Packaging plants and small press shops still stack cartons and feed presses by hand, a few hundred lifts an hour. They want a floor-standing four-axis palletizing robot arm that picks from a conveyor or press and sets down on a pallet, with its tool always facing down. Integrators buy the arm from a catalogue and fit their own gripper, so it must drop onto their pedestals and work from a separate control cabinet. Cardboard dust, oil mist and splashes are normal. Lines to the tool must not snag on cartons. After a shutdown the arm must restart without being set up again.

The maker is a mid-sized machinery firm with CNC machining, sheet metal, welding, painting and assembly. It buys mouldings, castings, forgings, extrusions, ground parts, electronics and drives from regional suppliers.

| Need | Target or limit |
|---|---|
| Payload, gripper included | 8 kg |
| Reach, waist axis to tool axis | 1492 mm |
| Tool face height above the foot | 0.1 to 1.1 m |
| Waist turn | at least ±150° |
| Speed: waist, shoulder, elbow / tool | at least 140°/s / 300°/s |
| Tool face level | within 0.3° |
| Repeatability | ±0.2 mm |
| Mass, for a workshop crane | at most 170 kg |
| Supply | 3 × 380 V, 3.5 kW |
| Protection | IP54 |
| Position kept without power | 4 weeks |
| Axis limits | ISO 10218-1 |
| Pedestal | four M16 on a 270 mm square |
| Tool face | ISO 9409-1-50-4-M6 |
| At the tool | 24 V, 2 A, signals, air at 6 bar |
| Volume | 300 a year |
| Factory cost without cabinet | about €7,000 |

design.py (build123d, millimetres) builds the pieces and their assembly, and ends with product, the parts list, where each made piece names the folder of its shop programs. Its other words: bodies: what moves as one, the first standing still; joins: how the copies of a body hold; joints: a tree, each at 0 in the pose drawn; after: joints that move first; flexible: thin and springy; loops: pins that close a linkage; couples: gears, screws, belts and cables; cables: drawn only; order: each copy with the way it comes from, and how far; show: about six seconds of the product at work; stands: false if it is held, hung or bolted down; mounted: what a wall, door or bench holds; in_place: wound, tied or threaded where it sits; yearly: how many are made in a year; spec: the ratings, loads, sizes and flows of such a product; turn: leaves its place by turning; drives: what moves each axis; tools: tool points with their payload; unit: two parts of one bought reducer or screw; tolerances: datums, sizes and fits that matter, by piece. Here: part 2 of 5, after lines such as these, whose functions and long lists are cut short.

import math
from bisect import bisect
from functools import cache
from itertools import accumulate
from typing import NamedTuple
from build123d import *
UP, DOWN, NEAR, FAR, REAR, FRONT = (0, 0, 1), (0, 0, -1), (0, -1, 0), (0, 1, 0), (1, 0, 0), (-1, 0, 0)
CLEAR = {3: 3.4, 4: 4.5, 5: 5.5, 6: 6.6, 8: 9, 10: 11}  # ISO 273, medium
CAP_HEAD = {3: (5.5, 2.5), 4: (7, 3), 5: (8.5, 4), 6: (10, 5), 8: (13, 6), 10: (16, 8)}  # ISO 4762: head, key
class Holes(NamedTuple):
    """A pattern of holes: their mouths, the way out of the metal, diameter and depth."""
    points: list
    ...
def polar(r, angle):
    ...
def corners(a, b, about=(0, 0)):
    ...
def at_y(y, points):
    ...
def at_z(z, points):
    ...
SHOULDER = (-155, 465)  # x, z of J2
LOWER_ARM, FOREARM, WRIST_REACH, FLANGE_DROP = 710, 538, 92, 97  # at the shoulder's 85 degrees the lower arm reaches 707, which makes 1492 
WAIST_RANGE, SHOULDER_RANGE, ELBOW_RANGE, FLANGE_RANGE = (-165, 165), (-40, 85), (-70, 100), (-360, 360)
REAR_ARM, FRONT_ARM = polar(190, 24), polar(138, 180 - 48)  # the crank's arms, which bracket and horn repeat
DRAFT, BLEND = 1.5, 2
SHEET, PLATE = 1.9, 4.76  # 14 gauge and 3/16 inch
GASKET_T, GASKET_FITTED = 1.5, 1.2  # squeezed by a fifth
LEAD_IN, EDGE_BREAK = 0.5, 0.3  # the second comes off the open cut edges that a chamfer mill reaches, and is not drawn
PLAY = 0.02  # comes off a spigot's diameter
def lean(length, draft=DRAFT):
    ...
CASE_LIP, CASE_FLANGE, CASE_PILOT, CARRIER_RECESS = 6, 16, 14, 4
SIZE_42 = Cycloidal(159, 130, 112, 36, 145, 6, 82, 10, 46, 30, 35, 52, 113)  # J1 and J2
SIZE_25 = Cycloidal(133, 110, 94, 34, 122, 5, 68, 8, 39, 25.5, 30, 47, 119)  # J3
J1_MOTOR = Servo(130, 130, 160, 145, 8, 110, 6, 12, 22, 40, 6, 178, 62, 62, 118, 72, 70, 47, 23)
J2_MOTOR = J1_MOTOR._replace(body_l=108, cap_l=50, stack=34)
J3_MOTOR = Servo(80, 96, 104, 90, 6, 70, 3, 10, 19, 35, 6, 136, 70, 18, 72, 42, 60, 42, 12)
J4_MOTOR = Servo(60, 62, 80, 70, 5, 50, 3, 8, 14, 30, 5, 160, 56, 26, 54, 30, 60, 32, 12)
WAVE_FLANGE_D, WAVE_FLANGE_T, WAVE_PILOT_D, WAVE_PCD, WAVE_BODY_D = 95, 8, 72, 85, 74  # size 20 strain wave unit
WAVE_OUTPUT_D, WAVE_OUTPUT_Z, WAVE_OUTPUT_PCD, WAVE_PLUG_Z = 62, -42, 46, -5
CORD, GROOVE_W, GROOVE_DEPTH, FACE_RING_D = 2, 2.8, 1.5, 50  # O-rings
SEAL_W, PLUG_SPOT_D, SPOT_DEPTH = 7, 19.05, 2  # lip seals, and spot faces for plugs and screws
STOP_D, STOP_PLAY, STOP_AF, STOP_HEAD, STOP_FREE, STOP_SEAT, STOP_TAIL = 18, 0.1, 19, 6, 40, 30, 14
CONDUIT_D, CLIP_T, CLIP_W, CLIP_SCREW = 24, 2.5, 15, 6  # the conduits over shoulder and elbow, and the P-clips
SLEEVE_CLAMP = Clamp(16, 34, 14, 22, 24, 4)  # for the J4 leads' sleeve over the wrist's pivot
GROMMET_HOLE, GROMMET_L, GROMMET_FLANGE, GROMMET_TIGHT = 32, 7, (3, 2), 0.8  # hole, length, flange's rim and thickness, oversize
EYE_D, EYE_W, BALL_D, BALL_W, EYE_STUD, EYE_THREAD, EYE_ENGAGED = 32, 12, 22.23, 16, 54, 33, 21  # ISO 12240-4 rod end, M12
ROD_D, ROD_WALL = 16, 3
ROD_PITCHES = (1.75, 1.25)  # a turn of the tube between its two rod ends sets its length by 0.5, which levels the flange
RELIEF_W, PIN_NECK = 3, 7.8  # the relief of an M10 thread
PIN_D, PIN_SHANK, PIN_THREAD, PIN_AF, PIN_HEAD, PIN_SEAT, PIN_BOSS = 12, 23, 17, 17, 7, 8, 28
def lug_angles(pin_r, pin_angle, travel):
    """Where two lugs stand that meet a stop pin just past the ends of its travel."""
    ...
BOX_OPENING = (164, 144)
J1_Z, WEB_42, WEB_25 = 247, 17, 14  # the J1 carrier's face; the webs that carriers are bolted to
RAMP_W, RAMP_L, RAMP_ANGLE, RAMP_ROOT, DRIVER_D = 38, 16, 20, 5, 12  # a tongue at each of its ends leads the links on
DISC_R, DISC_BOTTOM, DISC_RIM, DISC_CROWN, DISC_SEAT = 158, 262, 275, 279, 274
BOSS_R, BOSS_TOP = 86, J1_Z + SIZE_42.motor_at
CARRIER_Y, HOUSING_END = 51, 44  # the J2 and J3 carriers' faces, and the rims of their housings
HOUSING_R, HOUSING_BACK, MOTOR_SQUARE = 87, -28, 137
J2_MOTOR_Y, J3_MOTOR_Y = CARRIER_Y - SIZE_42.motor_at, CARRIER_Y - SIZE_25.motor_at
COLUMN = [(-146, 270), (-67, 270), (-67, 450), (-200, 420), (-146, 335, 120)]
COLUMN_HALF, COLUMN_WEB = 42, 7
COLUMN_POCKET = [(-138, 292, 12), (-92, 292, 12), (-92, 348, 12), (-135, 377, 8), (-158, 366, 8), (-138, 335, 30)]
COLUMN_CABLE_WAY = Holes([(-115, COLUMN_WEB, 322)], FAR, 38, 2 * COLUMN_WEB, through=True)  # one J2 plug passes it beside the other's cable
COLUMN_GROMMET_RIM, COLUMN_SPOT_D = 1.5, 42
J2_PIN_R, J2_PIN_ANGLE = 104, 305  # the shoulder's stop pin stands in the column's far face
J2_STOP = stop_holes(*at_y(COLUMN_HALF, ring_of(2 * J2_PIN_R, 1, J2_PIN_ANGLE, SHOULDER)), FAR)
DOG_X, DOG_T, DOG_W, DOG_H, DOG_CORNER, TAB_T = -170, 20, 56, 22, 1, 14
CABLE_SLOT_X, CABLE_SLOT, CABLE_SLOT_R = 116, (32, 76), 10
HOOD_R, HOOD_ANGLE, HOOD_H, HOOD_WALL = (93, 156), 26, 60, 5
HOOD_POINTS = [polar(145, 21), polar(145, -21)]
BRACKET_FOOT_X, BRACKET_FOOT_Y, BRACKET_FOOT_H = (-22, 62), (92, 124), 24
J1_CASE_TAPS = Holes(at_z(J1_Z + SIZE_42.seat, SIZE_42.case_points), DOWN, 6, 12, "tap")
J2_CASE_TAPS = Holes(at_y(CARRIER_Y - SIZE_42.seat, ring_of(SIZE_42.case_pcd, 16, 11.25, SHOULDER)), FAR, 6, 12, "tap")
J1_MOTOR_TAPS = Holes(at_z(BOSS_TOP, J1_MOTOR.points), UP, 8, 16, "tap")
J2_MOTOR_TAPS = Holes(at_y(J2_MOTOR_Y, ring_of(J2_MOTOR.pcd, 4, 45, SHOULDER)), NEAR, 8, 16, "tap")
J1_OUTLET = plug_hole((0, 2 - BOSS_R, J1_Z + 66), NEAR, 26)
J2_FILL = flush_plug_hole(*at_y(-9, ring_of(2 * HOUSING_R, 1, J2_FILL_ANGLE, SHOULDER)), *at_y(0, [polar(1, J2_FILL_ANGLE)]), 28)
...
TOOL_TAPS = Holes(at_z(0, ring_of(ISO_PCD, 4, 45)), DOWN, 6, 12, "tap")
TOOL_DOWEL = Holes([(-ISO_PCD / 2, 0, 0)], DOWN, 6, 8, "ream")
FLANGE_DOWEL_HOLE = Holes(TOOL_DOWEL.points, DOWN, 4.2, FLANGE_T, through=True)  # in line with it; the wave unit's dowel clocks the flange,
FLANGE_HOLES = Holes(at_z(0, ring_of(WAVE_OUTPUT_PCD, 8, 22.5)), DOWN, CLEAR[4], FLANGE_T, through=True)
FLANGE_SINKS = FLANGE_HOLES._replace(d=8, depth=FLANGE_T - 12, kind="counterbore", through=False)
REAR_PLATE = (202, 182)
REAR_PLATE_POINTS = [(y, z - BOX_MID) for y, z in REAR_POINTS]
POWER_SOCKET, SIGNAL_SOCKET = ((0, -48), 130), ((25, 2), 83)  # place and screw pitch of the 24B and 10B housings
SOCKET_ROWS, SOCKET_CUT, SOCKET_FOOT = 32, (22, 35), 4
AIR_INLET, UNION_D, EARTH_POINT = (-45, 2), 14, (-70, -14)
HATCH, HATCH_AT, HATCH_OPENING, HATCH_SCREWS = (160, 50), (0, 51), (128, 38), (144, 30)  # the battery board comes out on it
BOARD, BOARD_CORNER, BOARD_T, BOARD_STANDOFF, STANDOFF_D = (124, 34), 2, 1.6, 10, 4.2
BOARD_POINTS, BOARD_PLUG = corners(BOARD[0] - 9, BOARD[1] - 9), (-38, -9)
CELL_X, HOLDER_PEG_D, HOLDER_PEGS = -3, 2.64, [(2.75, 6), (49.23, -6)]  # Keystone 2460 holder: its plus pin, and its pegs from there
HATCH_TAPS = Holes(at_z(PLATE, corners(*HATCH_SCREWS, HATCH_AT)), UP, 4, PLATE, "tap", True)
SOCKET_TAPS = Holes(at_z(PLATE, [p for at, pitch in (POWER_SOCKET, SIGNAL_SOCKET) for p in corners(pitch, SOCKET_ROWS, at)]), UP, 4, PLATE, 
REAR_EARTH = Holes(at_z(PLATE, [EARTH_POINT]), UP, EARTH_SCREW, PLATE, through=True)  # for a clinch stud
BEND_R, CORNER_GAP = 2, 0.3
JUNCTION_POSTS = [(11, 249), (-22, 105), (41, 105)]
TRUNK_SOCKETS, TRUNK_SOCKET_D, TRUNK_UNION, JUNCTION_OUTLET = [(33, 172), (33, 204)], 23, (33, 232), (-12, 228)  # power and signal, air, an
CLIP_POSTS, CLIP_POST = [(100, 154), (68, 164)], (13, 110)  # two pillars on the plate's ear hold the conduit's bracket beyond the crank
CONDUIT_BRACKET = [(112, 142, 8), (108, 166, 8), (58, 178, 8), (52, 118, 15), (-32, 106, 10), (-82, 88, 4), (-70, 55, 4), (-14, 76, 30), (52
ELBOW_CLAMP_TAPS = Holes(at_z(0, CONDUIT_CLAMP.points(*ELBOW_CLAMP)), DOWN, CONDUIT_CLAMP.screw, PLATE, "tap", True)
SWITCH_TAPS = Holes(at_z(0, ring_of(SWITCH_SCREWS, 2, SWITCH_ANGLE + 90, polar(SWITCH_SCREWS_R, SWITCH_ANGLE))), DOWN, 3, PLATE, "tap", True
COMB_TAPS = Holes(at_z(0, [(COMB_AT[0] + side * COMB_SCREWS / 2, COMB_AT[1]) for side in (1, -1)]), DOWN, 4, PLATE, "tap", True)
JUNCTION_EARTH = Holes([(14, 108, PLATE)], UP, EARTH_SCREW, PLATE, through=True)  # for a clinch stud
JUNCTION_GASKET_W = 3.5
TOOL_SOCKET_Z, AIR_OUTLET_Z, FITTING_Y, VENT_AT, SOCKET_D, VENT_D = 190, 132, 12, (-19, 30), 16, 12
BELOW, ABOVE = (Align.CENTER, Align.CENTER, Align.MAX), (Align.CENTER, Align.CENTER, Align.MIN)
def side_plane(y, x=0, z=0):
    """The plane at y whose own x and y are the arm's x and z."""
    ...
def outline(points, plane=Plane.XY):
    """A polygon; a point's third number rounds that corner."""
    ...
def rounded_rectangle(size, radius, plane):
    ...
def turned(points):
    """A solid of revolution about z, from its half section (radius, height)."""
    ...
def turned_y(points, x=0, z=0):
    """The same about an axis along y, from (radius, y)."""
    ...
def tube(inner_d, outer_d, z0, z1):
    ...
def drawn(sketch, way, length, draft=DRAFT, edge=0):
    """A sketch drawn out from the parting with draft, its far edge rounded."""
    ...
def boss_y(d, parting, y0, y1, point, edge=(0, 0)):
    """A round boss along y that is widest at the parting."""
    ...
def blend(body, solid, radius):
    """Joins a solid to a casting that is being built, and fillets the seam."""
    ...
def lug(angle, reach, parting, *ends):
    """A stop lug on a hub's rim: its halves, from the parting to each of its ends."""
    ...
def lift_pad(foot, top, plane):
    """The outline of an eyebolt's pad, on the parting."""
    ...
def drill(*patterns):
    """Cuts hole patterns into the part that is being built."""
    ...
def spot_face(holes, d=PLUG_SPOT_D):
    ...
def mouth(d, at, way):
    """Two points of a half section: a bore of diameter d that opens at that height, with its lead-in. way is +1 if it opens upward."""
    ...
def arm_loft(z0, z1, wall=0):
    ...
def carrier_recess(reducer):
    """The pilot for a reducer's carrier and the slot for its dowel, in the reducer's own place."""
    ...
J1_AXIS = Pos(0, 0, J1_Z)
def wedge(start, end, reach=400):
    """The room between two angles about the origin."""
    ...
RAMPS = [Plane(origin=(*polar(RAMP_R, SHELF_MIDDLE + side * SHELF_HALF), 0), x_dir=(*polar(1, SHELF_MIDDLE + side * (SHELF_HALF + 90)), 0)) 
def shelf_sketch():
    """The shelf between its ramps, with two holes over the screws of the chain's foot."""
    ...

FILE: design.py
def bent_strip(root, length, angle):
    """The side of a sheet that runs along x to its root, and is bent there: upward by a positive angle. The length is the underside's."""
    (run, rise), across = polar(length, angle), Vector(polar(SHEET, angle + 90))
    under, over = (BEND_R + SHEET, BEND_R) if angle > 0 else (BEND_R, BEND_R + SHEET)
    return [(0, 0), (root, 0, under), (root + run, rise), (root + run + across.X, rise + across.Y), (root - SHEET * math.tan(math.radians(angle / 2)), SHEET, over), (0, SHEET)]


def make_trough_shelf():
    with BuildPart() as shelf:
        extrude(shelf_sketch(), amount=SHEET)
        for ramp in RAMPS:
            extrude(outline(bent_strip(RAMP_ROOT, RAMP_L, -RAMP_ANGLE), Plane(ramp.location * Plane.XZ.location)), amount=RAMP_W / 2, both=True)
    return shelf.part


# ================================================================ turntable
J2_AXIS = side_plane(CARRIER_Y, *SHOULDER).location
GEAR_ROOM = [(60, SIZE_42.seat + CASE_PILOT + 2), (60, 76, 10), (22, 92)]  # as cast round the spur gears
SEAL_LIP_D = 44


@cache
def turntable_body(stock=0):
    """The outside of the casting: disc, J1 boss, column and shoulder housing. It parts in the arm's plane; stock is left under the disc."""
    with BuildPart() as body:
        add(turned([(0, DISC_BOTTOM - 8), (DISC_R, DISC_BOTTOM - 8), (DISC_R, DISC_RIM, 4), (BOSS_R, DISC_CROWN, 4), (BOSS_R, BOSS_TOP), (0, BOSS_TOP)]))
        add([drawn(outline(COLUMN, side_plane(0)), way, COLUMN_HALF, edge=5) for way in (NEAR, FAR)])
        fillet(body.edges(Select.NEW).filter_by_position(Axis.Z, DISC_BOTTOM, BOSS_TOP - 1), 3.5)
        for way in (NEAR, FAR):
            add(drawn(outline(COLUMN_POCKET, side_plane(way[1] * COLUMN_HALF)), Vector(way) * -1, COLUMN_HALF - COLUMN_WEB, 3, 4), mode=Mode.SUBTRACT)
        for way in (NEAR, FAR):
            add(drawn(outline([(DOG_X - DOG_T / 2 - 1, DISC_BOTTOM - 9), (-140, DISC_BOTTOM - 9), (-140, DISC_BOTTOM + TAB_T), (DOG_X - DOG_T / 2 - 1, DISC_BOTTOM + TAB_T, 3)], side_plane(0)), way, DOG_W / 2 + 1))
        split(bisect_by=Plane.XY.offset(DISC_BOTTOM - stock))
        add(boss_y(2 * HOUSING_R, 0, HOUSING_BACK, HOUSING_END, SHOULDER, (6, 0)))
        square = rounded_rectangle((MOTOR_SQUARE, MOTOR_SQUARE), 12, side_plane(0, *SHOULDER))
        add([drawn(square, NEAR, -J2_MOTOR_Y), drawn(square, FAR, BLEND + 0.5, edge=BLEND)])  # the backs of its corners are rounded beyond the parting
        add(drawn(lift_pad(MOTOR_SQUARE / 2 - 8, TABLE_PAD_TOP, side_plane(0, *SHOULDER)), NEAR, -J2_MOTOR_Y))
    return body.part


def drive_seat(rim):
    """The bores for a size 42 reducer, its input seal and its motor, in the reducer's own place; rim is where they open."""
    r, pilot_floor = SIZE_42, SIZE_42.motor_at - J1_MOTOR.pilot_h - 1
    return turned([(0, rim), (r.flange_d / 2 + 1, rim), (r.flange_d / 2 + 1, r.seat), *mouth(r.body_d, r.seat, -1), (r.body_d / 2, GEAR_ROOM[0][1]), *GEAR_ROOM,
                   (SEAL_LIP_D / 2, pilot_floor - SEAL_W - 1), (r.seal_d / 2, pilot_floor - SEAL_W - 1), *mouth(r.seal_d, pilot_floor, 1),
                   (J1_MOTOR.pilot_d / 2, pilot_floor), *mouth(J1_MOTOR.pilot_d, r.motor_at, 1), (0, r.motor_at)])


BRACKET_SEAT = [(x, y, 10) for x, y in corners(BRACKET_FOOT_X[1] - BRACKET_FOOT_X[0] + 14, BRACKET_FOOT_Y[1] - BRACKET_FOOT_Y[0] + 4, (sum(BRACKET_FOOT_X) / 2, sum(BRACKET_FOOT_Y) / 2))]
HOOD_SEAT = [(90, -50, 10), (147, -78), (165, -78), (165, 78), (147, 78), (90, 50, 10)]  # milled flats on the crowned disc


def make_turntable():
    with BuildPart() as table:
        add(turntable_body())
        add(drive_seat(DISC_BOTTOM - J1_Z).moved(J1_AXIS), mode=Mode.SUBTRACT)
        add(drive_seat(CARRIER_Y - HOUSING_END).moved(J2_AXIS), mode=Mode.SUBTRACT)
        for seat in (HOOD_SEAT, BRACKET_SEAT):
            extrude(outline(seat, Plane.XY.offset(DISC_SEAT)), amount=12, mode=Mode.SUBTRACT)
        extrude(rounded_rectangle(CABLE_SLOT, CABLE_SLOT_R, Plane(origin=(CABLE_SLOT_X, 0, DISC_BOTTOM))), amount=DISC_SEAT - DISC_BOTTOM, mode=Mode.SUBTRACT)
        spot_face(J1_OUTLET)
        spot_face(TABLE_LIFT, LIFT_SEAT_D)
        for side in (COLUMN_CABLE_WAY, COLUMN_CABLE_WAY.from_behind()):
            spot_face(side, COLUMN_SPOT_D)
        drill(J1_CASE_TAPS, J2_CASE_TAPS, J1_MOTOR_TAPS, J2_MOTOR_TAPS, J1_OUTLET, J2_FILL, *J2_STOP, DOG_TAPS, DOG_DOWEL_HOLE, HOOD_TAPS, TOOLING_HOLES, BRACKET_HOLES, BRACKET_DOWEL_HOLES,
              COLUMN_CABLE_WAY, CHAIN_HEAD_TAPS, TABLE_LIFT, TABLE_CLIP_TAP, *TABLE_MARKS)
    return table.part


@cache
def bracket_body(stock=0):
    """A tapered post on a foot; stock is left under the foot and on the eye's face."""
    (x0, x1), (y0, y1), (x, z) = BRACKET_FOOT_X, BRACKET_FOOT_Y, BRACKET_EYE
    parting, top = side_plane(BRACKET_PARTING), DISC_SEAT + BRACKET_FOOT_H
    with BuildPart() as body:
        for way, foot in ((NEAR, BRACKET_PARTING - y0), (FAR, y1 - BRACKET_PARTING)):
            add(drawn(outline([(x0, DISC_SEAT - 3), (x1, DISC_SEAT - 3), (x1, top + 4, 6), (x0, top + 4, 6)], parting), way, foot, edge=2))
        add([drawn(outline([(x0 + 8, top - 4), (x1 - 8, top - 4), (x + 12, z), (x - 12, z)], parting), way, BRACKET_T / 2 - 0.5, edge=4) for way in (NEAR, FAR)])
        fillet(body.edges(Select.NEW).filter_by_position(Axis.Z, top, top + 8), BLEND)
        blend(body, boss_y(BRACKET_EYE_D, BRACKET_PARTING, BRACKET_FACE - PIN_BOSS, BRACKET_FACE + stock, BRACKET_EYE, (3, 0)), BLEND)
        for point in BRACKET_CLIP_TAPS.points + BRACKET_EARTH.points:
            blend(body, boss_y(SMALL_BOSS_D, BRACKET_PARTING, BRACKET_PARTING, BRACKET_FACE + stock, point[::2]), BLEND)
        if not stock:
            split(bisect_by=Plane.XY.offset(DISC_SEAT))
    return body.part


def make_rod_bracket():
    with BuildPart() as bracket:
        add(bracket_body())
        drill(BRACKET_TAPS, BRACKET_DOWELS, BRACKET_CLIP_TAPS, BRACKET_EARTH, *BRACKET_PIN)
    return bracket.part


def sector(inset, radius, z=HOOD_FOOT):
    with BuildSketch(Plane.XY.offset(z)) as sketch:
        Circle(HOOD_R[1] - inset)
        with Locations((HOOD_R[0] + inset, 0)):
            Rectangle(200, 200, align=(Align.MAX, Align.CENTER), mode=Mode.SUBTRACT)
        apex = inset / math.sin(math.radians(HOOD_ANGLE))
        Polygon((apex, 0), *[(apex + x, y) for x, y in (polar(200, -HOOD_ANGLE), polar(200, HOOD_ANGLE))], align=None, mode=Mode.INTERSECT)
        fillet(sketch.vertices(), radius)
    return sketch.sketch


HOOD_SIDE = Plane(origin=(*polar(HOOD_NOTCH_R, HOOD_ANGLE), HOOD_FOOT), x_dir=(*polar(1, HOOD_ANGLE), 0), z_dir=(*polar(1, HOOD_ANGLE - 90), 0))
NOTCH = [(-HOOD_NOTCH[0] / 2 - 1, 0), (HOOD_NOTCH[0] / 2 + 1, 0), (HOOD_NOTCH[0] / 2 - 0.5, HOOD_NOTCH[1], 3), (0.5 - HOOD_NOTCH[0] / 2, HOOD_NOTCH[1], 3)]
GROMMET_HOLES = [(d, (r - HOOD_NOTCH_R, LANE_Z - HOOD_FOOT + k * LANE_PITCH)) for r, sizes in LANES for k, d in enumerate(sizes)]


def hood_body():
    return drawn(sector(0, 7), UP, HOOD_H, edge=3)


@cache
def hood_room():
    """The hollow with the screws' two posts, and the notch in the far wall."""
    with BuildPart() as room:
        add(drawn(sector(HOOD_WALL, 5), UP, HOOD_H - HOOD_WALL, edge=2))
        with Locations(*at_z(HOOD_FOOT, HOOD_POINTS)):
            Cone(HOOD_BOSS_D / 2 - 0.5, HOOD_BOSS_D / 2 + 1, HOOD_H - 2, align=ABOVE, mode=Mode.SUBTRACT)
        extrude(outline(NOTCH, HOOD_SIDE), amount=HOOD_WALL + 2.5, both=True)
    return room.part


def make_cable_hood():
    """A sector-shaped cup over the harness's way through the disc."""
    with BuildPart() as hood:
        add(hood_body())
        add(hood_room(), mode=Mode.SUBTRACT)
        drill(HOOD_HOLES, HOOD_SINKS, HOOD_VENT)
    return hood.part


def make_hood_gasket():
    """Lies under the hood's rim and its two posts."""
    with BuildSketch() as opening:
        add(sector(HOOD_WALL, 5, 0))
        with Locations(*HOOD_POINTS):
            Circle(HOOD_BOSS_D / 2 + 2, mode=Mode.SUBTRACT)
        fillet(opening.vertices().filter_by_position(Axis.X, CABLE_SLOT_X, HOOD_R[1]), 2)
    with BuildPart() as gasket:
        extrude(sector(0, 7, 0), amount=GASKET_T)
        extrude(opening.sketch, amount=GASKET_T, mode=Mode.SUBTRACT)
        drill(Holes(at_z(GASKET_T, HOOD_POINTS), UP, CLEAR[6], GASKET_T))
    return gasket.part


def harness_grommet_blank():
    with BuildPart() as blank:
        extrude(outline(NOTCH), amount=GROMMET_T)
        drill(*[Holes([(*point, GROMMET_T)], UP, d, GROMMET_T) for d, point in GROMMET_HOLES])
    return blank.part


def make_harness_grommet():
    """Shuts the hood's notch round each cable. A slit from the side to each hole lets the finished harness in, and is glued shut with it."""
    with BuildPart() as grommet:
        add(harness_grommet_blank())
        with Locations(*[(x + math.copysign(HOOD_NOTCH[0] / 4, x), y) for _, (x, y) in GROMMET_HOLES]):
            Box(HOOD_NOTCH[0] / 2, SLIT, GROMMET_T, align=ABOVE, mode=Mode.SUBTRACT)
    return grommet.part


def make_stop_dog():
    with BuildPart() as dog:
        extrude(rounded_rectangle((DOG_T, DOG_W), DOG_CORNER, Plane.XY), amount=-DOG_H)
        drill(DOG_HOLES, DOG_DOWEL)
    return dog.part


# ================================================================ lower arm
@cache
def lower_arm_body():
    """The outside of the casting: a waisted beam between the shoulder hub and the elbow head."""
    with BuildPart() as body:
        add(arm_loft(0, LOWER_ARM))
        blend(body, turned_y([(0, ARM_FACE), (HUB_R - lean(ARM_PARTING - ARM_FACE), ARM_FACE), (HUB_R, ARM_PARTING), (HUB_R - 0.4, HUB_BACK, 11), (HUB_LID_R + 1, HUB_BACK, 3), (HUB_LID_R, HUB_LID_Y), (0, HUB_LID_Y)]), BLEND)
        blend(body, boss_y(2 * HEAD_R, ARM_PARTING, ARM_FACE, HEAD_BACK, (0, LOWER_ARM)), 6)
        for z in WINDOWS_Z:
            blend(body, drawn(rounded_rectangle([size + 2 for size in WINDOW_PAD], 13, side_plane(WINDOW_Y - WINDOW_PAD_H, 0, z)), FAR, WINDOW_PAD_H, 1), BLEND)
        for point in ARM_EARTH.points + ARM_CLAMP_TAPS.points:
            blend(body, boss_y(SMALL_BOSS_D, ARM_PARTING, WINDOW_Y - 14, WINDOW_Y, point[::2]), BLEND)
        add(boss_y(J3_BOSS_D, ARM_PARTING, *J3_BOSS_Y, J3_PIN_AT, (2, 3)))
        for angle in lug_angles(J2_PIN_R, J2_PIN_ANGLE, [-end for end in SHOULDER_RANGE[::-1]]):
            add(lug(angle, J2_LUG_R, ARM_PARTING, *J2_LUG_Y))
        pad = lift_pad(HEAD_ROOM_R, LIFT_PAD_TOP, side_plane(ARM_PARTING, 0, LOWER_ARM))
        add([drawn(pad, way, abs(y - ARM_PARTING), edge=2) for way, y in zip((NEAR, FAR), LIFT_PAD_Y)])
    return body.part


@cache
def lower_arm_room():
    """The hollow of the beam, with two windows on the far side, a neck to the head and the post that takes the stop pin."""
    with BuildPart() as room:
        add(arm_loft(*ARM_ROOM, ARM_WALL))
        for end, radius in ((0, 3), (-1, 5)):
            fillet(room.faces().sort_by(Axis.Z)[end].edges(), radius)
        add(boss_y(J3_BOSS_D - 2, ARM_PARTING, J3_BOSS_Y[0], WINDOW_Y, J3_PIN_AT), mode=Mode.SUBTRACT)
        with Locations((0, ARM_PARTING - 4, ARM_ROOM[1] - 1)):
            Cylinder(CORE_NECK_D / 2, LOWER_ARM - HEAD_ROOM_R - ARM_ROOM[1] + 6, align=ABOVE)
        for z in WINDOWS_Z:
            extrude(rounded_rectangle(WINDOW, 14, side_plane(WINDOW_Y, 0, z)), amount=WINDOW_Y - ARM_PARTING - 8)
    return room.part


HUB_WEB, HEAD_WEB = CARRIER_Y + WEB_42 + SPOT_DEPTH, CARRIER_Y + WEB_25 + SPOT_DEPTH  # as cast; the screws' seats are spot-faced


def hub_room():
    """The room for the carrier's screws in the shoulder hub."""
    return turned_y([(0, HUB_WEB), (HUB_ROOM_R, HUB_WEB, 8), (HUB_ROOM_R, HUB_BACK - 9, 8), (HUB_MOUTH_R, HUB_BACK - 9, 3), (HUB_MOUTH_R, HUB_LID_Y), (0, HUB_LID_Y)])


HUB_SEATS = Holes(at_y(HUB_WEB, [*SIZE_42.carrier_points, (0, 0)]), FAR, 18, SPOT_DEPTH, "counterbore")
HEAD_SEATS = Holes(at_y(HEAD_WEB, [(x, LOWER_ARM + z) for x, z in SIZE_25.carrier_points]), FAR, 15, SPOT_DEPTH, "counterbore")


def make_lower_arm():
    with BuildPart() as arm:
        add(lower_arm_body())
        add([lower_arm_room(), hub_room()], mode=Mode.SUBTRACT)
        add(turned_y([(0, HEAD_WEB), (HEAD_ROOM_R, HEAD_WEB, 2), (HEAD_ROOM_R, HEAD_BACK - HEAD_BORE_DEPTH), (HEAD_BORE / 2, HEAD_BACK - HEAD_BORE_DEPTH), *mouth(HEAD_BORE, HEAD_BACK, 1),
                      (HEAD_R + 2, HEAD_BACK), (HEAD_R + 2, WINDOW_Y), (0, WINDOW_Y)], 0, LOWER_ARM), mode=Mode.SUBTRACT)
        add(turned_y([(0, HUB_LID_Y), (HUB_LID_R + 2, HUB_LID_Y), (HUB_LID_R + 2, WINDOW_Y), (0, WINDOW_Y)]), mode=Mode.SUBTRACT)
        for reducer, place in ARM_CARRIERS:
            add(carrier_recess(reducer).moved(place), mode=Mode.SUBTRACT)
        drill(HUB_SEATS, HEAD_SEATS, HUB_HOLES, HEAD_HOLES, J2_DRAIN, *J3_STOP, HUB_LID_TAPS, STUB_TAPS, WINDOW_TAPS, ARM_CLAMP_TAPS, ARM_EARTH, ARM_LIFT, *ARM_MARKS)
    return arm.part


def cover(sketch, holes, thickness=SHEET):
    """A flat cover or gasket; holes are (diameter, points)."""
    with BuildPart() as sheet:
        extrude(sketch, amount=thickness)
        for d, points in holes:
            with Locations(*points):
                Cylinder(d / 2, thickness, align=ABOVE, mode=Mode.SUBTRACT)
    return sheet.part


def framed(size, radius, opening, opening_r):
    with BuildSketch() as sketch:
        RectangleRounded(*size, radius)
        RectangleRounded(*opening, opening_r, mode=Mode.SUBTRACT)
    return sketch.sketch


def hub_disc():
    with BuildSketch() as disc:
        Circle(HUB_LID_R - 0.5)
    return disc.sketch


def make_hub_cover():
    return cover(hub_disc(), [(CLEAR[4], HUB_LID_POINTS)])


def make_hub_gasket():
    return cover(hub_disc(), [(CLEAR[4], HUB_LID_POINTS), (2 * HUB_MOUTH_R, [(0, 0)])], GASKET_T)


WINDOW_HOLES = [(CLEAR[4], corners(*WINDOW_SCREWS))]


def make_window_cover():
    return cover(framed(WINDOW_PAD, 12, WINDOW_HOLE, WINDOW_HOLE_R), WINDOW_HOLES)


def make_window_gasket():
    return cover(framed(WINDOW_PAD, 12, WINDOW, 14), WINDOW_HOLES, GASKET_T)

# ================================================================ forearm
def recess_sketch(y):
    (x0, r0), (x1, r1) = RECESS_ROOT, RECESS_TIP
    slant = math.degrees(math.asin((r0 - r1) / (x0 - x1)))
    root, tip = ([(x + a, b) for a, b in (polar(r, 90 + slant), polar(r, 270 - slant))] for x, r in (RECESS_ROOT, RECESS_TIP))
    with BuildSketch(side_plane(y)) as sketch:
        with BuildLine():
            ThreePointArc(root[1], (x0 + r0, 0), root[0])
            Line(root[0], tip[0])
            ThreePointArc(tip[0], (x1 - r1, 0), tip[1])
            Line(tip[1], root[1])
        make_face()
    return sketch.sketch


@cache
def forearm_body():
    """The outside of the casting: hub, a tapered beam with a deep recess in each side, and the wrist's barrel."""
    with BuildSketch(side_plane(0)) as beam:
        with BuildLine():
            for side in (1, -1):
                straight = Line((-FOREARM, side * BEAM_TIP), (BEAM_ROOT_X, side * BEAM_ROOT))
                TangentArc(straight @ 1, (BEAM_FLARE[0], side * BEAM_FLARE[1]), tangent=straight % 1)
            Line((-FOREARM, BEAM_TIP), (-FOREARM, -BEAM_TIP))
            Line(BEAM_FLARE, (BEAM_FLARE[0], -BEAM_FLARE[1]))
        make_face()
    pad = outline([(JUNCTION_X[0], 40), (JUNCTION_X[1], 40), (JUNCTION_X[1], PAD_TOP, 4), (JUNCTION_X[0], PAD_TOP, 4)], side_plane(0))
    with BuildPart() as body:
        add([drawn(beam.sketch, NEAR, BEAM_HALF, edge=4), drawn(beam.sketch, FAR, BEAM_HALF, edge=1)])
        blend(body, boss_y(2 * BARREL_R, 0, -BARREL_HALF, BARREL_HALF, (-FOREARM, 0)), BLEND)
        blend(body, boss_y(2 * ELBOW_R + 2, 0, ELBOW_BACK, HOUSING_END, (0, 0)), BLEND)
        for way in (NEAR, FAR):
            add(drawn(recess_sketch(way[1] * BEAM_HALF), Vector(way) * -1, BEAM_HALF - BEAM_WEB, 4, 4), mode=Mode.SUBTRACT)
        add([drawn(pad, NEAR, -PAD_BACK, edge=3), drawn(pad, FAR, HOUSING_END)])
        for angle in lug_angles(J3_PIN_R, J3_PIN_ANGLE, ELBOW_RANGE):
            add(lug(angle, J3_LUG_R, 0, HOUSING_END))
    return body.part


def make_forearm():
    r, seat = SIZE_25, CARRIER_Y - SIZE_25.seat
    with BuildPart() as arm:
        add(forearm_body())
        add(turned_y([(0, ELBOW_BACK), *mouth(r.body_d, ELBOW_BACK, -1), *mouth(r.body_d, seat, 1), (r.flange_d / 2 + 1, seat), (r.flange_d / 2 + 1, HOUSING_END), (0, HOUSING_END)]), mode=Mode.SUBTRACT)
        add(turned_y([(0, -BARREL_HALF), *mouth(PIVOT_D, -BARREL_HALF, -1), *mouth(PIVOT_D, BARREL_HALF, 1), (0, BARREL_HALF)], -FOREARM), mode=Mode.SUBTRACT)
        drill(J3_CASE_TAPS, ADAPTER_TAPS, PAD_TAPS, CHANNEL_TAPS, CLIP_TAPS, HUB_CLIP_TAP, J3_DRAIN, FOREARM_MARK)
    return arm.part


TONGUE_START = TONGUE_ROOT + 3  # where the flat part hands over to the bent one
TONGUE_SEAT = Pos(TONGUE_ROOT, 0) * Rot(0, TONGUE_ANGLE, 0) * Pos(-TONGUE_CLAMP, 0) * Rot(180, 0, 90)  # the clamp's, on the tongue's underside
TONGUE_HOLES = Holes([tuple((TONGUE_SEAT * Pos(point)).position) for point in SLEEVE_CLAMP.points((0, 0), 90)], tuple(Plane(TONGUE_SEAT).z_dir), CLEAR[SLEEVE_CLAMP.screw], SHEET, through=True)


def channel_outline(tip):
    """The cover with its tongue laid flat, as far as x = tip."""
    half = [*[(x, beam_edge(x) - 1.5, 3) for x in CHANNEL_X], (CHANNEL_X[1], SLEEVE_CLAMP.across / 2, 3), (tip, SLEEVE_CLAMP.across / 2)]
    return outline([*half, *[(x, -y, *r) for x, y, *r in half[::-1]]])


def make_channel_cover():
    with BuildPart() as sheet:
        add(cover(channel_outline(TONGUE_START), [(CLEAR[4], CHANNEL_POINTS)]))
        side = Plane(origin=(TONGUE_START, 0, 0), x_dir=FRONT, z_dir=FAR)
        extrude(outline(bent_strip(TONGUE_START - TONGUE_ROOT, TONGUE_L, TONGUE_ANGLE), side), amount=SLEEVE_CLAMP.across / 2, both=True)
        drill(TONGUE_HOLES)
    return sheet.part


ADAPTER_FLOOR = ADAPTER_H - J3_MOTOR.pilot_h - 1
ADAPTER_LIP_D, ADAPTER_LIP_T, ADAPTER_ROOF, ADAPTER_GROOVE_Z = 40, 2, 31, -4.5


def make_elbow_motor_adapter():
    """Closes the elbow's grease room, and carries the input seal and the J3 motor. Origin on the face that meets the forearm."""
    spigot, groove = (SIZE_25.body_d - PLAY) / 2, SIZE_25.body_d / 2 - GROOVE_DEPTH
    with BuildPart() as adapter:
        add(turned([(0, -ADAPTER_SPIGOT), (spigot - 1, -ADAPTER_SPIGOT), (spigot, 1 - ADAPTER_SPIGOT), (spigot, 0), (ELBOW_R - LEAD_IN, 0), (ELBOW_R, LEAD_IN),
                    (ELBOW_R, ADAPTER_T - 2), (ELBOW_R - 2, ADAPTER_T), (0, ADAPTER_T)]))
        extrude(rounded_rectangle((ADAPTER_SQUARE, ADAPTER_SQUARE), ADAPTER_CORNER, Plane.XY.offset(ADAPTER_T)), amount=ADAPTER_H - ADAPTER_T)
        add(tube(2 * groove, 2 * spigot + 2, ADAPTER_GROOVE_Z - GROOVE_W / 2, ADAPTER_GROOVE_Z + GROOVE_W / 2), mode=Mode.SUBTRACT)
        add(turned([(0, -ADAPTER_SPIGOT), *mouth(ADAPTER_ROOM_D, -ADAPTER_SPIGOT, -1), (ADAPTER_ROOM_D / 2, ADAPTER_ROOF - ADAPTER_LIP_T), (ADAPTER_LIP_D / 2, ADAPTER_ROOF - ADAPTER_LIP_T), (ADAPTER_LIP_D / 2, ADAPTER_ROOF),
                    (SIZE_25.seal_d / 2, ADAPTER_ROOF), *mouth(SIZE_25.seal_d, ADAPTER_FLOOR, 1), (J3_MOTOR.pilot_d / 2, ADAPTER_FLOOR), *mouth(J3_MOTOR.pilot_d, ADAPTER_H, 1), (0, ADAPTER_H)]), mode=Mode.SUBTRACT)
        drill(ADAPTER_HOLES, ADAPTER_SINKS, J3_MOTOR_TAPS, J3_FILL)
    return adapter.part


def make_junction_box():
    """A tray that is folded from one sheet; its open side meets the back plate's gasket. Origin: the forearm's x and z, on the outer face."""
    # the four corners' slits and reliefs are filled from inside with polyurethane seam sealer after coating; it is not drawn
    (x0, x1), (z0, z1), bend = JUNCTION_X, JUNCTION_Z, BEND_R + SHEET
    mid, height = ((x0 + x1) / 2, (z0 + z1) / 2), JUNCTION_DEPTH - GASKET_FITTED
    with BuildPart() as tray:
        with Locations(mid):
            Box(x1 - x0 - 2 * bend, z1 - z0 - 2 * bend, SHEET, align=BELOW)
        for angle, reach, width in ((0, x1 - x0, z1 - z0), (90, z1 - z0, x1 - x0), (180, x1 - x0, z1 - z0), (270, z1 - z0, x1 - x0)):
            across = Plane(origin=mid, x_dir=(*polar(1, angle), 0), z_dir=(*polar(1, angle - 90), 0))
            edge = reach / 2
            extrude(outline([(edge - bend - 1, 0), (edge, 0, bend), (edge, -height), (edge - SHEET, -height), (edge - SHEET, -SHEET, BEND_R), (edge - bend - 1, -SHEET)], across), amount=width / 2 - bend, both=True)
            extrude(outline([(edge, -bend - 1), (edge, -height), (edge - SHEET, -height), (edge - SHEET, -bend - 1)], across), amount=width / 2 - SHEET - CORNER_GAP, both=True)
        drill(JUNCTION_STUDS, *JUNCTION_FITTINGS)
    return tray.part


JUNCTION_FACE = HOUSING_END - JUNCTION_DEPTH
JUNCTION_STUDS = Holes(at_z(0, JUNCTION_POSTS), UP, 4, SHEET, through=True)
JUNCTION_FITTINGS = [Holes([(JUNCTION_X[0], TOOL_SOCKET_Z, JUNCTION_FACE - FITTING_Y)], FRONT, SOCKET_D + 0.2, SHEET), Holes([(JUNCTION_X[0], AIR_OUTLET_Z, JUNCTION_FACE - FITTING_Y)], FRONT, UNION_D + 0.2, SHEET),
                     Holes([(VENT_AT[0], JUNCTION_Z[1], JUNCTION_FACE - VENT_AT[1])], FAR, VENT_D + 0.2, SHEET)]


def make_junction_plate():
    (x0, x1), z0, z1, (ear_x, ear_z) = JUNCTION_X, PAD_SCREW_Z - 8, JUNCTION_Z[1], CLIP_POSTS[0]
    ear = [(x1, ear_z - 24, 6), (ear_x + 10, ear_z - 11, 8), (ear_x + 10, ear_z + 11, 8), (x1, ear_z + 30, 6)]
    with BuildPart() as plate:
        extrude(outline([(x0, z0, 3), (x1, z0, 3), *ear, (x1, z1, 3), (x0, z1, 3)]), amount=PLATE)
        for d, points in ((CLEAR[6], PAD_POINTS + CLIP_POSTS), (CLEAR[4], JUNCTION_POSTS), (GROMMET_HOLE, [JUNCTION_OUTLET]), (TRUNK_SOCKET_D + 0.2, TRUNK_SOCKETS), (UNION_D + 0.2, [TRUNK_UNION])):
            drill(Holes(at_z(PLATE, points), UP, d, PLATE))
        drill(COMB_TAPS, JUNCTION_EARTH)
    return plate.part


def make_conduit_bracket():
    """Stands on the two pillars, and carries the elbow conduit's clamp and the slope's switch. Origin on its far face."""
    with BuildPart() as bracket:
        extrude(outline(CONDUIT_BRACKET), amount=PLATE, dir=UP)
        drill(Holes(at_z(PLATE, CLIP_POSTS), UP, CLEAR[CLIP_SCREW], PLATE), ELBOW_CLAMP_TAPS, SWITCH_TAPS)
    return bracket.part


def make_junction_gasket():
    """A frame under the tray's rim; the pillars set its squeeze."""
    size = Vector(JUNCTION_X[1] - JUNCTION_X[0], JUNCTION_Z[1] - JUNCTION_Z[0])
    middle = Plane(origin=(sum(JUNCTION_X) / 2, sum(JUNCTION_Z) / 2))
    with BuildPart() as gasket:
        extrude(rounded_rectangle((size.X, size.Y), 1, middle), amount=GASKET_T)
        extrude(rounded_rectangle((size.X - 2 * JUNCTION_GASKET_W, size.Y - 2 * JUNCTION_GASKET_W), 2, middle), amount=GASKET_T, mode=Mode.SUBTRACT)
    return gasket.part


# ================================================================ bell crank and rods
@cache
def crank_body(stock=0):
    """A triangular frame with a hub and two eyes; stock is left on their faces."""
    (fx, fz), (rx, rz), half = FRONT_ARM, REAR_ARM, CRANK_BAR / 2
    triangle = [(fx, fz + half), (rx, rz + half), (rx + 5, rz - 11), (8, -22), (-20, -18), (fx - 9, fz - 8)]
    rear, front = CRANK_REAR_PIN[0].points[0][1], CRANK_FRONT_PIN[0].points[0][1]
    with BuildPart() as body:
        for way in (NEAR, FAR):
            add(drawn(outline(triangle, side_plane(CRANK_PARTING)), way, CRANK_HALF, 3, 3))
        for way in (NEAR, FAR):
            add(drawn(outline(CRANK_WINDOW, side_plane(CRANK_PARTING)), way, CRANK_HALF, -3), mode=Mode.SUBTRACT)
        add(boss_y(2 * CRANK_HUB_R + 1, CRANK_PARTING, CRANK_HUB_Y[0], CRANK_HUB_Y[1] + stock, (0, 0), (3, 0)))
        add(boss_y(BOSS_D, CRANK_PARTING, front - stock, CRANK_PARTING + CRANK_HALF + 1, FRONT_ARM, (0, 3)))
        add(boss_y(BOSS_D, CRANK_PARTING, rear - stock, rear + PIN_BOSS, REAR_ARM, (0, 3)))
    return body.part


def make_bell_crank():
    bore = CRANK_BEARING[1]
    with BuildPart() as crank:
        add(crank_body())
        add(turned_y([(0, CRANK_HUB_Y[0]), (CRANK_LIP_D / 2, CRANK_HUB_Y[0]), (CRANK_LIP_D / 2, CRANK_SHOULDER_Y), (bore / 2, CRANK_SHOULDER_Y), *mouth(bore, CRANK_HUB_Y[1], 1), (0, CRANK_HUB_Y[1])]), mode=Mode.SUBTRACT)
        drill(CRANK_CAP_TAPS, *CRANK_FRONT_PIN, *CRANK_REAR_PIN)
    return crank.part


def make_crank_shaft():
    """The stub on which the crank turns; its flange closes the lower arm's head."""
    spigot, seat = (HEAD_BORE - PLAY) / 2, CRANK_BEARING[0] / 2
    nose, neck, start, tip = STUB_THREAD[0] / 2, STUB_RELIEF[0] / 2, STUB_END + STUB_RELIEF[1], STUB_END + STUB_THREAD[2]
    with BuildPart() as shaft:
        add(turned([(0, -STUB_SPIGOT), (spigot - LEAD_IN, -STUB_SPIGOT), (spigot, LEAD_IN - STUB_SPIGOT), (spigot, 0), (STUB_FLANGE_D / 2, 0), (STUB_FLANGE_D / 2, STUB_FLANGE_T - 1), (STUB_FLANGE_D / 2 - 1, STUB_FLANGE_T),
                    (STUB_COLLAR_D / 2, STUB_FLANGE_T, 2), (STUB_COLLAR_D / 2, STUB_SHOULDER), (seat, STUB_SHOULDER), (seat, STUB_END - 1), (seat - 1, STUB_END),
                    (neck, STUB_END), (neck, start), (nose, start), (nose, tip - 0.8), (nose - 0.8, tip), (0, tip)]))
        drill(STUB_HOLES)
    return shaft.part


def make_crank_cap():
    spigot, (dome_d, dome_h), (room_d, room_h) = CRANK_BEARING[1] / 2 - 0.05, CRANK_CAP_DOME, CRANK_CAP_ROOM
    with BuildPart() as cap:
        add(turned([(0, room_h), (room_d / 2, room_h), (room_d / 2, 0), (CRANK_LIP_D / 2, 0), (CRANK_LIP_D / 2, -CRANK_CAP_SPIGOT), (spigot - LEAD_IN, -CRANK_CAP_SPIGOT), (spigot, LEAD_IN - CRANK_CAP_SPIGOT), (spigot, 0), (CRANK_CAP_D / 2, 0),
                    (CRANK_CAP_D / 2, CRANK_CAP_T - LEAD_IN), (CRANK_CAP_D / 2 - LEAD_IN, CRANK_CAP_T), (dome_d / 2, CRANK_CAP_T), (dome_d / 2, dome_h - 2), (dome_d / 2 - 2, dome_h), (0, dome_h)]))
        drill(CRANK_CAP_HOLES)
    return cap.part


def make_slope_vane():
    """A sector on a ring, which the cap's dome centres and its screws hold. It lies as the cap does."""
    with BuildSketch() as vane:
        Circle(VANE_R)
        add(wedge(-VANE_ANGLES[1], -VANE_ANGLES[0]), mode=Mode.INTERSECT)
        Circle(CRANK_CAP_D / 2 + 1)
    return cover(vane.sketch, [(CRANK_CAP_DOME[0] + 0.4, [(0, 0)]), (CLEAR[4], CAP_SIDE_POINTS)])


def rod_taps(centres):
    length = centres - 2 * (EYE_STUD - EYE_ENGAGED)
    return [Holes([(0, 0, z)], out, 12, EYE_ENGAGED + 5, "tap", fine=pitch) for z, out, pitch in zip((0, length), (DOWN, UP), ROD_PITCHES)]


def tie_rod(centres):
    """A drawn tube, tapped at both ends for its rod ends."""
    ends = rod_taps(centres)
    with BuildPart() as rod:
        add(tube(ROD_D - 2 * ROD_WALL, ROD_D, 0, ends[1].points[0][2]))
        drill(*ends)
    return rod.part


def make_rear_rod():
    return tie_rod(LOWER_ARM)


def make_upper_rod():
    return tie_rod(FOREARM)


def hex_head(across, z, height):
    """Adds a chamfered hexagon head to the part that is being built."""
    with BuildSketch(Plane.XY.offset(z)) as head:
        RegularPolygon(across / 2, 6, major_radius=False)
    extrude(head.sketch, amount=height)
    add(turned([(across / 2 - 0.5, z + height), (across / 2 + 2, z + height - 1.5), (across / 2 + 2, z + height)]), mode=Mode.SUBTRACT)


def threaded_shank(d, top, shoulder, thread):
    """A plain shank that ends in a shoulder, a relief and an M10 thread."""
    r, tip = d / 2, shoulder - thread
    return turned([(0, tip), (4, tip), (5, tip + 1), (5, shoulder - RELIEF_W), (PIN_NECK / 2, shoulder - RELIEF_W), (PIN_NECK / 2, shoulder), (r - LEAD_IN, shoulder), (r, shoulder + LEAD_IN), (r, top), (0, top)])


def make_rod_pin():
    """A fitted pin that clamps a rod end's ball to its boss; it is tightened to 12 N m. Origin under the head."""
    with BuildPart() as pin:
        hex_head(PIN_AF, 0, PIN_HEAD)
        add(threaded_shank(PIN_D - PLAY, 0, -PIN_SHANK, PIN_THREAD))
    return pin.part


def make_stop_pin():
    """Its full section stands in the seat, and the thread only keeps it there. Origin in the seat's mouth; the head keeps the sleeve on."""
    with BuildPart() as pin:
        hex_head(STOP_AF, STOP_FREE, STOP_HEAD)
        add(threaded_shank(STOP_D - STOP_PLAY, STOP_FREE, -STOP_SEAT, STOP_TAIL))
    return pin.part


# ================================================================ wrist
@cache
def wrist_body(stock=0):
    """A bowl with two ears and a horn; it parts at the pivot's height. Stock is left on its underside, its floor and the horn's face."""
    x, top, horn = -WRIST_REACH, BOWL_SLOPE[-1][1], BOSS_D / 2 - 1
    with BuildPart(mode=Mode.PRIVATE) as ear:
        for way in (UP, DOWN):
            add(drawn(outline([(x, EAR_Y[0]), (40, EAR_Y[0]), (40, EAR_Y[1]), (x, EAR_Y[1])]), way, 2 * EAR_R))
        with BuildSketch(Plane.XZ):
            Circle(EAR_R)
            Polygon((0, -EAR_R), (0, EAR_R), (x + 8, BOWL_RIM - 2), (x + 8, BOWL_BOTTOM + 3), align=None)
        extrude(amount=-2 * EAR_Y[1], mode=Mode.INTERSECT)
    with BuildPart() as body:
        with Locations((x, 0, 0)):
            add(turned([(0, BOWL_BOTTOM - stock), (BOWL_R - lean(stock - BOWL_BOTTOM), BOWL_BOTTOM - stock), (BOWL_R, 0), (BOWL_R - lean(top, 1), top), (0, top)]))
        extrude(outline([*BOWL_SLOPE, (70, top + 10), (-70, top + 10)], Plane.YZ.offset(x)), amount=70, both=True, mode=Mode.SUBTRACT)
        extrude(outline([(x + horn, top), (x + 46, BOWL_RIM + 8, 15), (0, BOWL_RIM + 8), (0, top + 10), (x + horn, top + 10)], Plane.XZ), amount=70, both=True, mode=Mode.SUBTRACT)
        add([ear.part, ear.part.mirror(Plane.XZ)])
        pad = outline(corners(SLEEVE_PAD[0], 2 * (SLEEVE_PAD_Y + SLEEVE_PAD_STOCK - EAR_Y[1]), (SLEEVE_PAD_AT[0], EAR_Y[1])))
        add([drawn(pad, way, SLEEVE_PAD[1] / 2) for way in (UP, DOWN)])
        with BuildSketch(side_plane(HORN_FACE + 2 * stock, FRONT_ARM[0])) as rib:
            with BuildLine():
                wide = horn + lean(FRONT_ARM[1])
                ThreePointArc((horn, FRONT_ARM[1]), (0, FRONT_ARM[1] + horn), (-horn, FRONT_ARM[1]))
                Polyline((-horn, FRONT_ARM[1]), (-wide, 0), (-horn, -12), (horn, -12), (wide, 0), (horn, FRONT_ARM[1]))
            make_face()
        extrude(amount=HORN_FACE + 2 * stock - 40)
        with Locations((x, 0, 0)):
            add(turned([(0, BOWL_FLOOR + stock), (BOWL_INNER_R, BOWL_FLOOR + stock), (BOWL_INNER_R + lean(120, 1), BOWL_FLOOR + 120), (0, BOWL_FLOOR + 120)]), mode=Mode.SUBTRACT)
    return body.part


def make_wrist():
    bore = PIVOT_BEARING[1]
    with BuildPart() as wrist:
        add(wrist_body())
        with Locations((-WRIST_REACH, 0, 0)):
            add(turned([(0, BOWL_BOTTOM), (WAVE_FLANGE_D / 2 + 1, BOWL_BOTTOM), (WAVE_FLANGE_D / 2 + 1, WAVE_SEAT), *mouth(WAVE_PILOT_D, WAVE_SEAT, -1), (WAVE_PILOT_D / 2, WAVE_SEAT + 6),
                        (J4_ROOM_D / 2, WAVE_SEAT + 6), (J4_ROOM_D / 2, J4_SEAL_Z[0]), *mouth(SIZE_42.seal_d, J4_SEAL_Z[0], -1), (SIZE_42.seal_d / 2, J4_SEAL_Z[1]),
                        (J4_MOTOR.pilot_d / 2, J4_SEAL_Z[1]), (J4_MOTOR.pilot_d / 2, BOWL_FLOOR), (0, BOWL_FLOOR)]), mode=Mode.SUBTRACT)
        seat = [(EAR_R + 2, EAR_FACE), (EAR_R + 2, EAR_FACE + 10), (0, EAR_FACE + 10)]
        add(turned_y([*[(r, -y) for r, y in seat[::-1]], *mouth(bore, -EAR_FACE, -1), *mouth(bore, EAR_FACE, 1), *seat]), mode=Mode.SUBTRACT)
        extrude(rounded_rectangle([size + 4 for size in SLEEVE_PAD], 1, side_plane(SLEEVE_PAD_Y, *SLEEVE_PAD_AT)), amount=-SLEEVE_PAD_STOCK - 1, mode=Mode.SUBTRACT)
        drill(*EAR_TAPS, SLEEVE_TAPS, J4_MOTOR_TAPS, WAVE_TAPS, J4_FILL, J4_OUTLET, BOWL_DRAIN, *HORN_PIN)
    return wrist.part


def make_wrist_shaft():
    """A fitted bolt; its end screw is tightened to 20 N m. Origin in the barrel's middle, the head toward -z."""
    r, end = PIVOT_D / 2, PIVOT_END - PIVOT_SHORT
    with BuildPart(mode=Mode.PRIVATE) as head:
        hex_head(PIVOT_HEAD[0], PIVOT_END, PIVOT_HEAD[1])
    with BuildPart() as shaft:
        add(turned([(0, -PIVOT_END), (r - PLAY / 4, -PIVOT_END), (r - PLAY / 4, end - 1), (r - 1, end), (0, end)]))
        add(head.part.mirror(Plane.XY))
        drill(PIVOT_TAP)
    return shaft.part


def make_wrist_spacer():
    """Fills the gap between the barrel and a bearing's inner ring. Origin on the barrel's end."""
    (nose_d, nose_h), bore, length = SPACER_NOSE, PIVOT_D + 0.1, PIVOT_SHOULDER - BARREL_HALF
    return turned([*mouth(bore, 0, -1)[::-1], (SPACER_D / 2 - LEAD_IN, 0), (SPACER_D / 2, LEAD_IN), (SPACER_D / 2, length - nose_h), (nose_d / 2, length - nose_h), (nose_d / 2, length), *mouth(bore, length, 1)[::-1]])


CAP_RELIEF = (30, 9)  # clears the inner ring, and the shaft's head or its washer and screw


def make_wrist_cap():
    spigot = PIVOT_BEARING[1] / 2 - 0.05
    with BuildPart() as cap:
        add(turned([(0, -CAP_SPIGOT), (spigot - LEAD_IN, -CAP_SPIGOT), (spigot, LEAD_IN - CAP_SPIGOT), (spigot, 0), (CAP_D / 2, 0), (CAP_D / 2, CAP_T - 1), (CAP_D / 2 - 1, CAP_T), (0, CAP_T)]))
        drill(CAP_HOLES, Holes([(0, 0, CAP_T)], UP, *CAP_DIMPLE), Holes([(0, 0, -CAP_SPIGOT)], DOWN, *CAP_RELIEF))
    return cap.part


def make_tool_flange():
    (spigot_d, spigot_h), (recess_d, recess_h), top = ISO_SPIGOT, ISO_RECESS, FLANGE_T + FLANGE_SKIRT
    with BuildPart() as flange:
        add(turned([(0, recess_h), (recess_d / 2, recess_h), *mouth(recess_d, 0, -1)[::-1], (spigot_d / 2 - LEAD_IN, 0), (spigot_d / 2, LEAD_IN), (spigot_d / 2, spigot_h), (FLANGE_D / 2 - 1, spigot_h), (FLANGE_D / 2, spigot_h + 1),
                    (FLANGE_D / 2, top - LEAD_IN), (FLANGE_D / 2 - LEAD_IN, top), *mouth(WAVE_OUTPUT_D, top, 1)[::-1], (WAVE_OUTPUT_D / 2, FLANGE_T),
                    (FLANGE_RING_D / 2 + CORD, FLANGE_T), (FLANGE_RING_D / 2 + CORD, FLANGE_T - GROOVE_DEPTH), (0, FLANGE_T - GROOVE_DEPTH)]))
        drill(TOOL_TAPS, TOOL_DOWEL, FLANGE_DOWEL_HOLE, FLANGE_HOLES, FLANGE_SINKS)
    return flange.part


# ================================================================ rear plate, battery hatch and board
def make_rear_plate():
    with BuildPart() as plate:
        extrude(rounded_rectangle(REAR_PLATE, 6, Plane.XY), amount=PLATE)
        for at, pitch in (POWER_SOCKET, SIGNAL_SOCKET):
            extrude(rounded_rectangle((pitch - SOCKET_CUT[0], SOCKET_CUT[1]), 2, Plane(origin=at)), amount=PLATE, mode=Mode.SUBTRACT)
        extrude(rounded_rectangle(HATCH_OPENING, 3, Plane(origin=HATCH_AT)), amount=PLATE, mode=Mode.SUBTRACT)
        drill(Holes(at_z(PLATE, REAR_PLATE_POINTS), UP, CLEAR[5], PLATE), Holes(at_z(PLATE, [AIR_INLET]), UP, UNION_D + 0.2, PLATE), SOCKET_TAPS, HATCH_TAPS, REAR_EARTH)
    return plate.part


def make_rear_gasket():
    with BuildPart() as gasket:
        extrude(rounded_rectangle(REAR_PLATE, 6, Plane.XY), amount=GASKET_T)
        extrude(rounded_rectangle(BOX_OPENING, 12, Plane.XY), amount=GASKET_T, mode=Mode.SUBTRACT)
        drill(Holes(at_z(GASKET_T, REAR_PLATE_POINTS), UP, CLEAR[5], GASKET_T))
    return gasket.part


def make_battery_hatch():
    return cover(rounded_rectangle(HATCH, 5, Plane.XY), [(CLEAR[4], corners(*HATCH_SCREWS)), (STANDOFF_D, BOARD_POINTS)], PLATE)


def make_hatch_gasket():
    return cover(framed(HATCH, 5, HATCH_OPENING, 3), [(CLEAR[4], corners(*HATCH_SCREWS))], GASKET_T)


def make_battery_board():
    with BuildPart() as board:
        extrude(rounded_rectangle(BOARD, BOARD_CORNER, Plane.XY), amount=BOARD_T)
        drill(Holes(at_z(BOARD_T, BOARD_POINTS), UP, 3.2, BOARD_T), Holes([(CELL_X + x, y, BOARD_T) for x, y in HOLDER_PEGS], UP, HOLDER_PEG_D, BOARD_T))
    return board.part


# ================================================================ bought: servo motors
FRONT_WALL, REAR_WALL, WINDING, BRAKE_H, MOTOR_BEARING_W, SHAFT_TAP, SPIGOT_L = 16, 14, 8, 22, 12, 14, 8


def motor_section(m, across, z):
    with BuildSketch(Plane.XY.offset(z)) as section:
        Rectangle(m.frame, m.frame)
        Rectangle(across, across, rotation=45, mode=Mode.INTERSECT)
    return section.sketch

def motor_sockets(m):
    """The mouths of the power and the encoder socket."""
    x, z = m.frame / 2 + m.socket_d / 2 + 3, m.body_l - m.socket_d - 4
    if m is J2_MOTOR:
        return [Plane(origin=(x, -10, z), z_dir=DOWN), Plane(origin=(0, -m.cap_d, m.body_l + m.cap_l / 2), z_dir=NEAR)]
    places, lower = {J1_MOTOR: ((26, -4), 40), J3_MOTOR: ((-22, -4), 0), J4_MOTOR: ((-6, 12), 0)}[m]
    return [Plane(origin=(x, y, z - lower), z_dir=DOWN) for y in places]


@cache
def motor_housing(m):
    room, neck, cap_top = m.stator_d / 2, m.shaft_d / 2 + 2, m.body_l + m.cap_l
    with BuildPart() as housing:
        extrude(motor_section(m, m.waist, m.flange_t), amount=m.body_l - m.flange_t - 2 * REAR_WALL)
        extrude(motor_section(m, m.waist if m is J4_MOTOR else m.shield, m.body_l), amount=-2 * REAR_WALL)
        with Locations(*at_z(m.flange_t, m.points)):  # the way for the flange screws and their key
            Cylinder(CAP_HEAD[m.screw][0] / 2 + 2, m.body_l, align=ABOVE, mode=Mode.SUBTRACT)
        extrude(motor_section(m, m.shield, 0), amount=m.flange_t)
        add(turned([(0, -m.pilot_h), (m.pilot_d / 2 - 1, -m.pilot_h), ((m.pilot_d - PLAY) / 2, 1 - m.pilot_h), ((m.pilot_d - PLAY) / 2, 0), (0, 0)]))
        add(turned([(0, m.body_l), (m.cap_d / 2, m.body_l), (m.cap_d / 2, cap_top, 5), (0, cap_top)]))
        for socket in motor_sockets(m):
            with Locations(socket):
                Cylinder(m.socket_d / 2, SPIGOT_L, align=ABOVE)
                Cylinder(m.socket_d / 2 + 1.5, m.socket_d + 3 if socket.z_dir.Z else m.cap_d / 2 + 3, align=BELOW)
            if socket.z_dir.Z:
                with Locations(socket.origin + Vector(0, 0, 3)):
                    Box(m.socket_d + 2, m.socket_d - 2, m.socket_d - 2, align=(Align.MAX, Align.CENTER, Align.MIN))
        add(turned([(0, -m.pilot_h), (neck, -m.pilot_h), (neck, FRONT_WALL - MOTOR_BEARING_W), (m.bearing_d / 2, FRONT_WALL - MOTOR_BEARING_W), (m.bearing_d / 2, FRONT_WALL), (room, FRONT_WALL),
                    (room, m.body_l - REAR_WALL), (m.bearing_d / 2, m.body_l - REAR_WALL), (m.bearing_d / 2, m.body_l - 2), (neck, m.body_l - 2), (neck, m.body_l),
                    (m.cap_d / 2 - 3, m.body_l), (m.cap_d / 2 - 3, cap_top - 3), (0, cap_top - 3)]), mode=Mode.SUBTRACT)
        drill(Holes(at_z(m.flange_t, m.points), UP, CLEAR[m.screw], m.flange_t))
    return housing.part


def motor_stator(m):
    """The lamination stack with its end windings."""
    z0, bore, out = FRONT_WALL + 2 + WINDING, m.rotor_d / 2 + 0.5, m.stator_d / 2
    z1 = z0 + m.stack
    return turned([(bore, z0), (bore + 2, z0), (bore + 2, z0 - WINDING, 2), (out - 3, z0 - WINDING, 2), (out - 3, z0), (out, z0), (out, z1), (out - 3, z1), (out - 3, z1 + WINDING, 2), (bore + 2, z1 + WINDING, 2), (bore + 2, z1), (bore, z1)])


def motor_rotor(m):
    """Shaft with its key, magnet drum, brake disc and code disc."""
    r, z0, brake = m.shaft_d / 2, FRONT_WALL + 2 + WINDING, m.body_l - REAR_WALL - BRAKE_H
    with BuildPart() as rotor:
        add(turned([(0, -m.shaft_l), (r - 1, -m.shaft_l), (r, 1 - m.shaft_l), (r, FRONT_WALL), (r + 2, FRONT_WALL), (r + 2, z0), (m.rotor_d / 2, z0), (m.rotor_d / 2, z0 + m.stack), (r + 2, z0 + m.stack),
                    (r + 2, brake + 3.1), (m.rotor_d / 2, brake + 3.1), (m.rotor_d / 2, brake + 5.9), (r, brake + 5.9), (r, m.body_l), (4, m.body_l), (4, m.body_l + 5), (16, m.body_l + 5), (16, m.body_l + 6), (0, m.body_l + 6)]))
        with BuildSketch(Plane.YZ.offset(r - m.key / 2)):
            with Locations((0, -m.shaft_l / 2 - 4)):
                SlotOverall(m.shaft_l - 14, m.key, rotation=90)  # DIN 6885 A
        extrude(amount=m.key - 0.5)
        drill(shaft_tap(m))
    return rotor.part


def shaft_tap(m):
    return Holes([(0, 0, -m.shaft_l)], DOWN, 5, SHAFT_TAP, "tap")


def motor_brake(m):
    """Coil body, armature and pressure plate, round the rotor's friction disc."""
    z, bore, out, disc = m.body_l - REAR_WALL - BRAKE_H, m.shaft_d / 2 + 4, m.stator_d / 2 - 2, m.rotor_d / 2 + 1
    return turned([(bore, z), (out, z), (out, z + BRAKE_H), (out - 3, z + BRAKE_H), (out - 3, z + BRAKE_H - 1), (bore, z + BRAKE_H - 1), (bore, z + 6), (disc, z + 6), (disc, z + 3), (bore, z + 3)])


def motor_encoder(m):
    """The reading head and its round board, over the code disc."""
    z, out = m.body_l, min(m.cap_d / 2 - 5, 24)
    return turned([(18, z), (out, z), (out, z + 10), (8, z + 10), (8, z + 12), (0, z + 12), (0, z + 7), (18, z + 7)])


def motor_bearings(m):
    ring = tube(m.shaft_d + 0.04, m.bearing_d, 0, MOTOR_BEARING_W)
    return [Pos(0, 0, z) * ring for z in (FRONT_WALL - MOTOR_BEARING_W, m.body_l - REAR_WALL)]


@cache
def cable_plug(d):
    """A keyed round plug with a coupling nut; origin on the socket's mouth."""
    return turned([(d / 2, 0), (d / 2 + 2, 0), (d / 2 + 2, 0.7 * d), (d / 2 + 1, 0.7 * d), (d / 2 + 1, 1.8 * d), (d / 2 - 2, plug_length(d)), (0, plug_length(d)), (0, SPIGOT_L + 1), (d / 2, SPIGOT_L + 1)])


def plug_length(d):
    return 2.2 * d


# ================================================================ bought: reducers
# spur gears and splines are drawn without teeth, the discs' lobes just clear of the pins, and discs and cranks move with the carrier
MAIN_BEARING_Z, MAIN_BEARING_W, DISC_ECCENTRIC, DISC_GAP, GEAR_W, CENTRE_BORE, RING_PIN_D = 12, 8, 1, 0.5, 8, 24, 4


def case_end(r):
    return r.seat + CASE_PILOT


def disc_room(r):
    return MAIN_BEARING_Z + MAIN_BEARING_W + 1, case_end(r) - MAIN_BEARING_W - 2
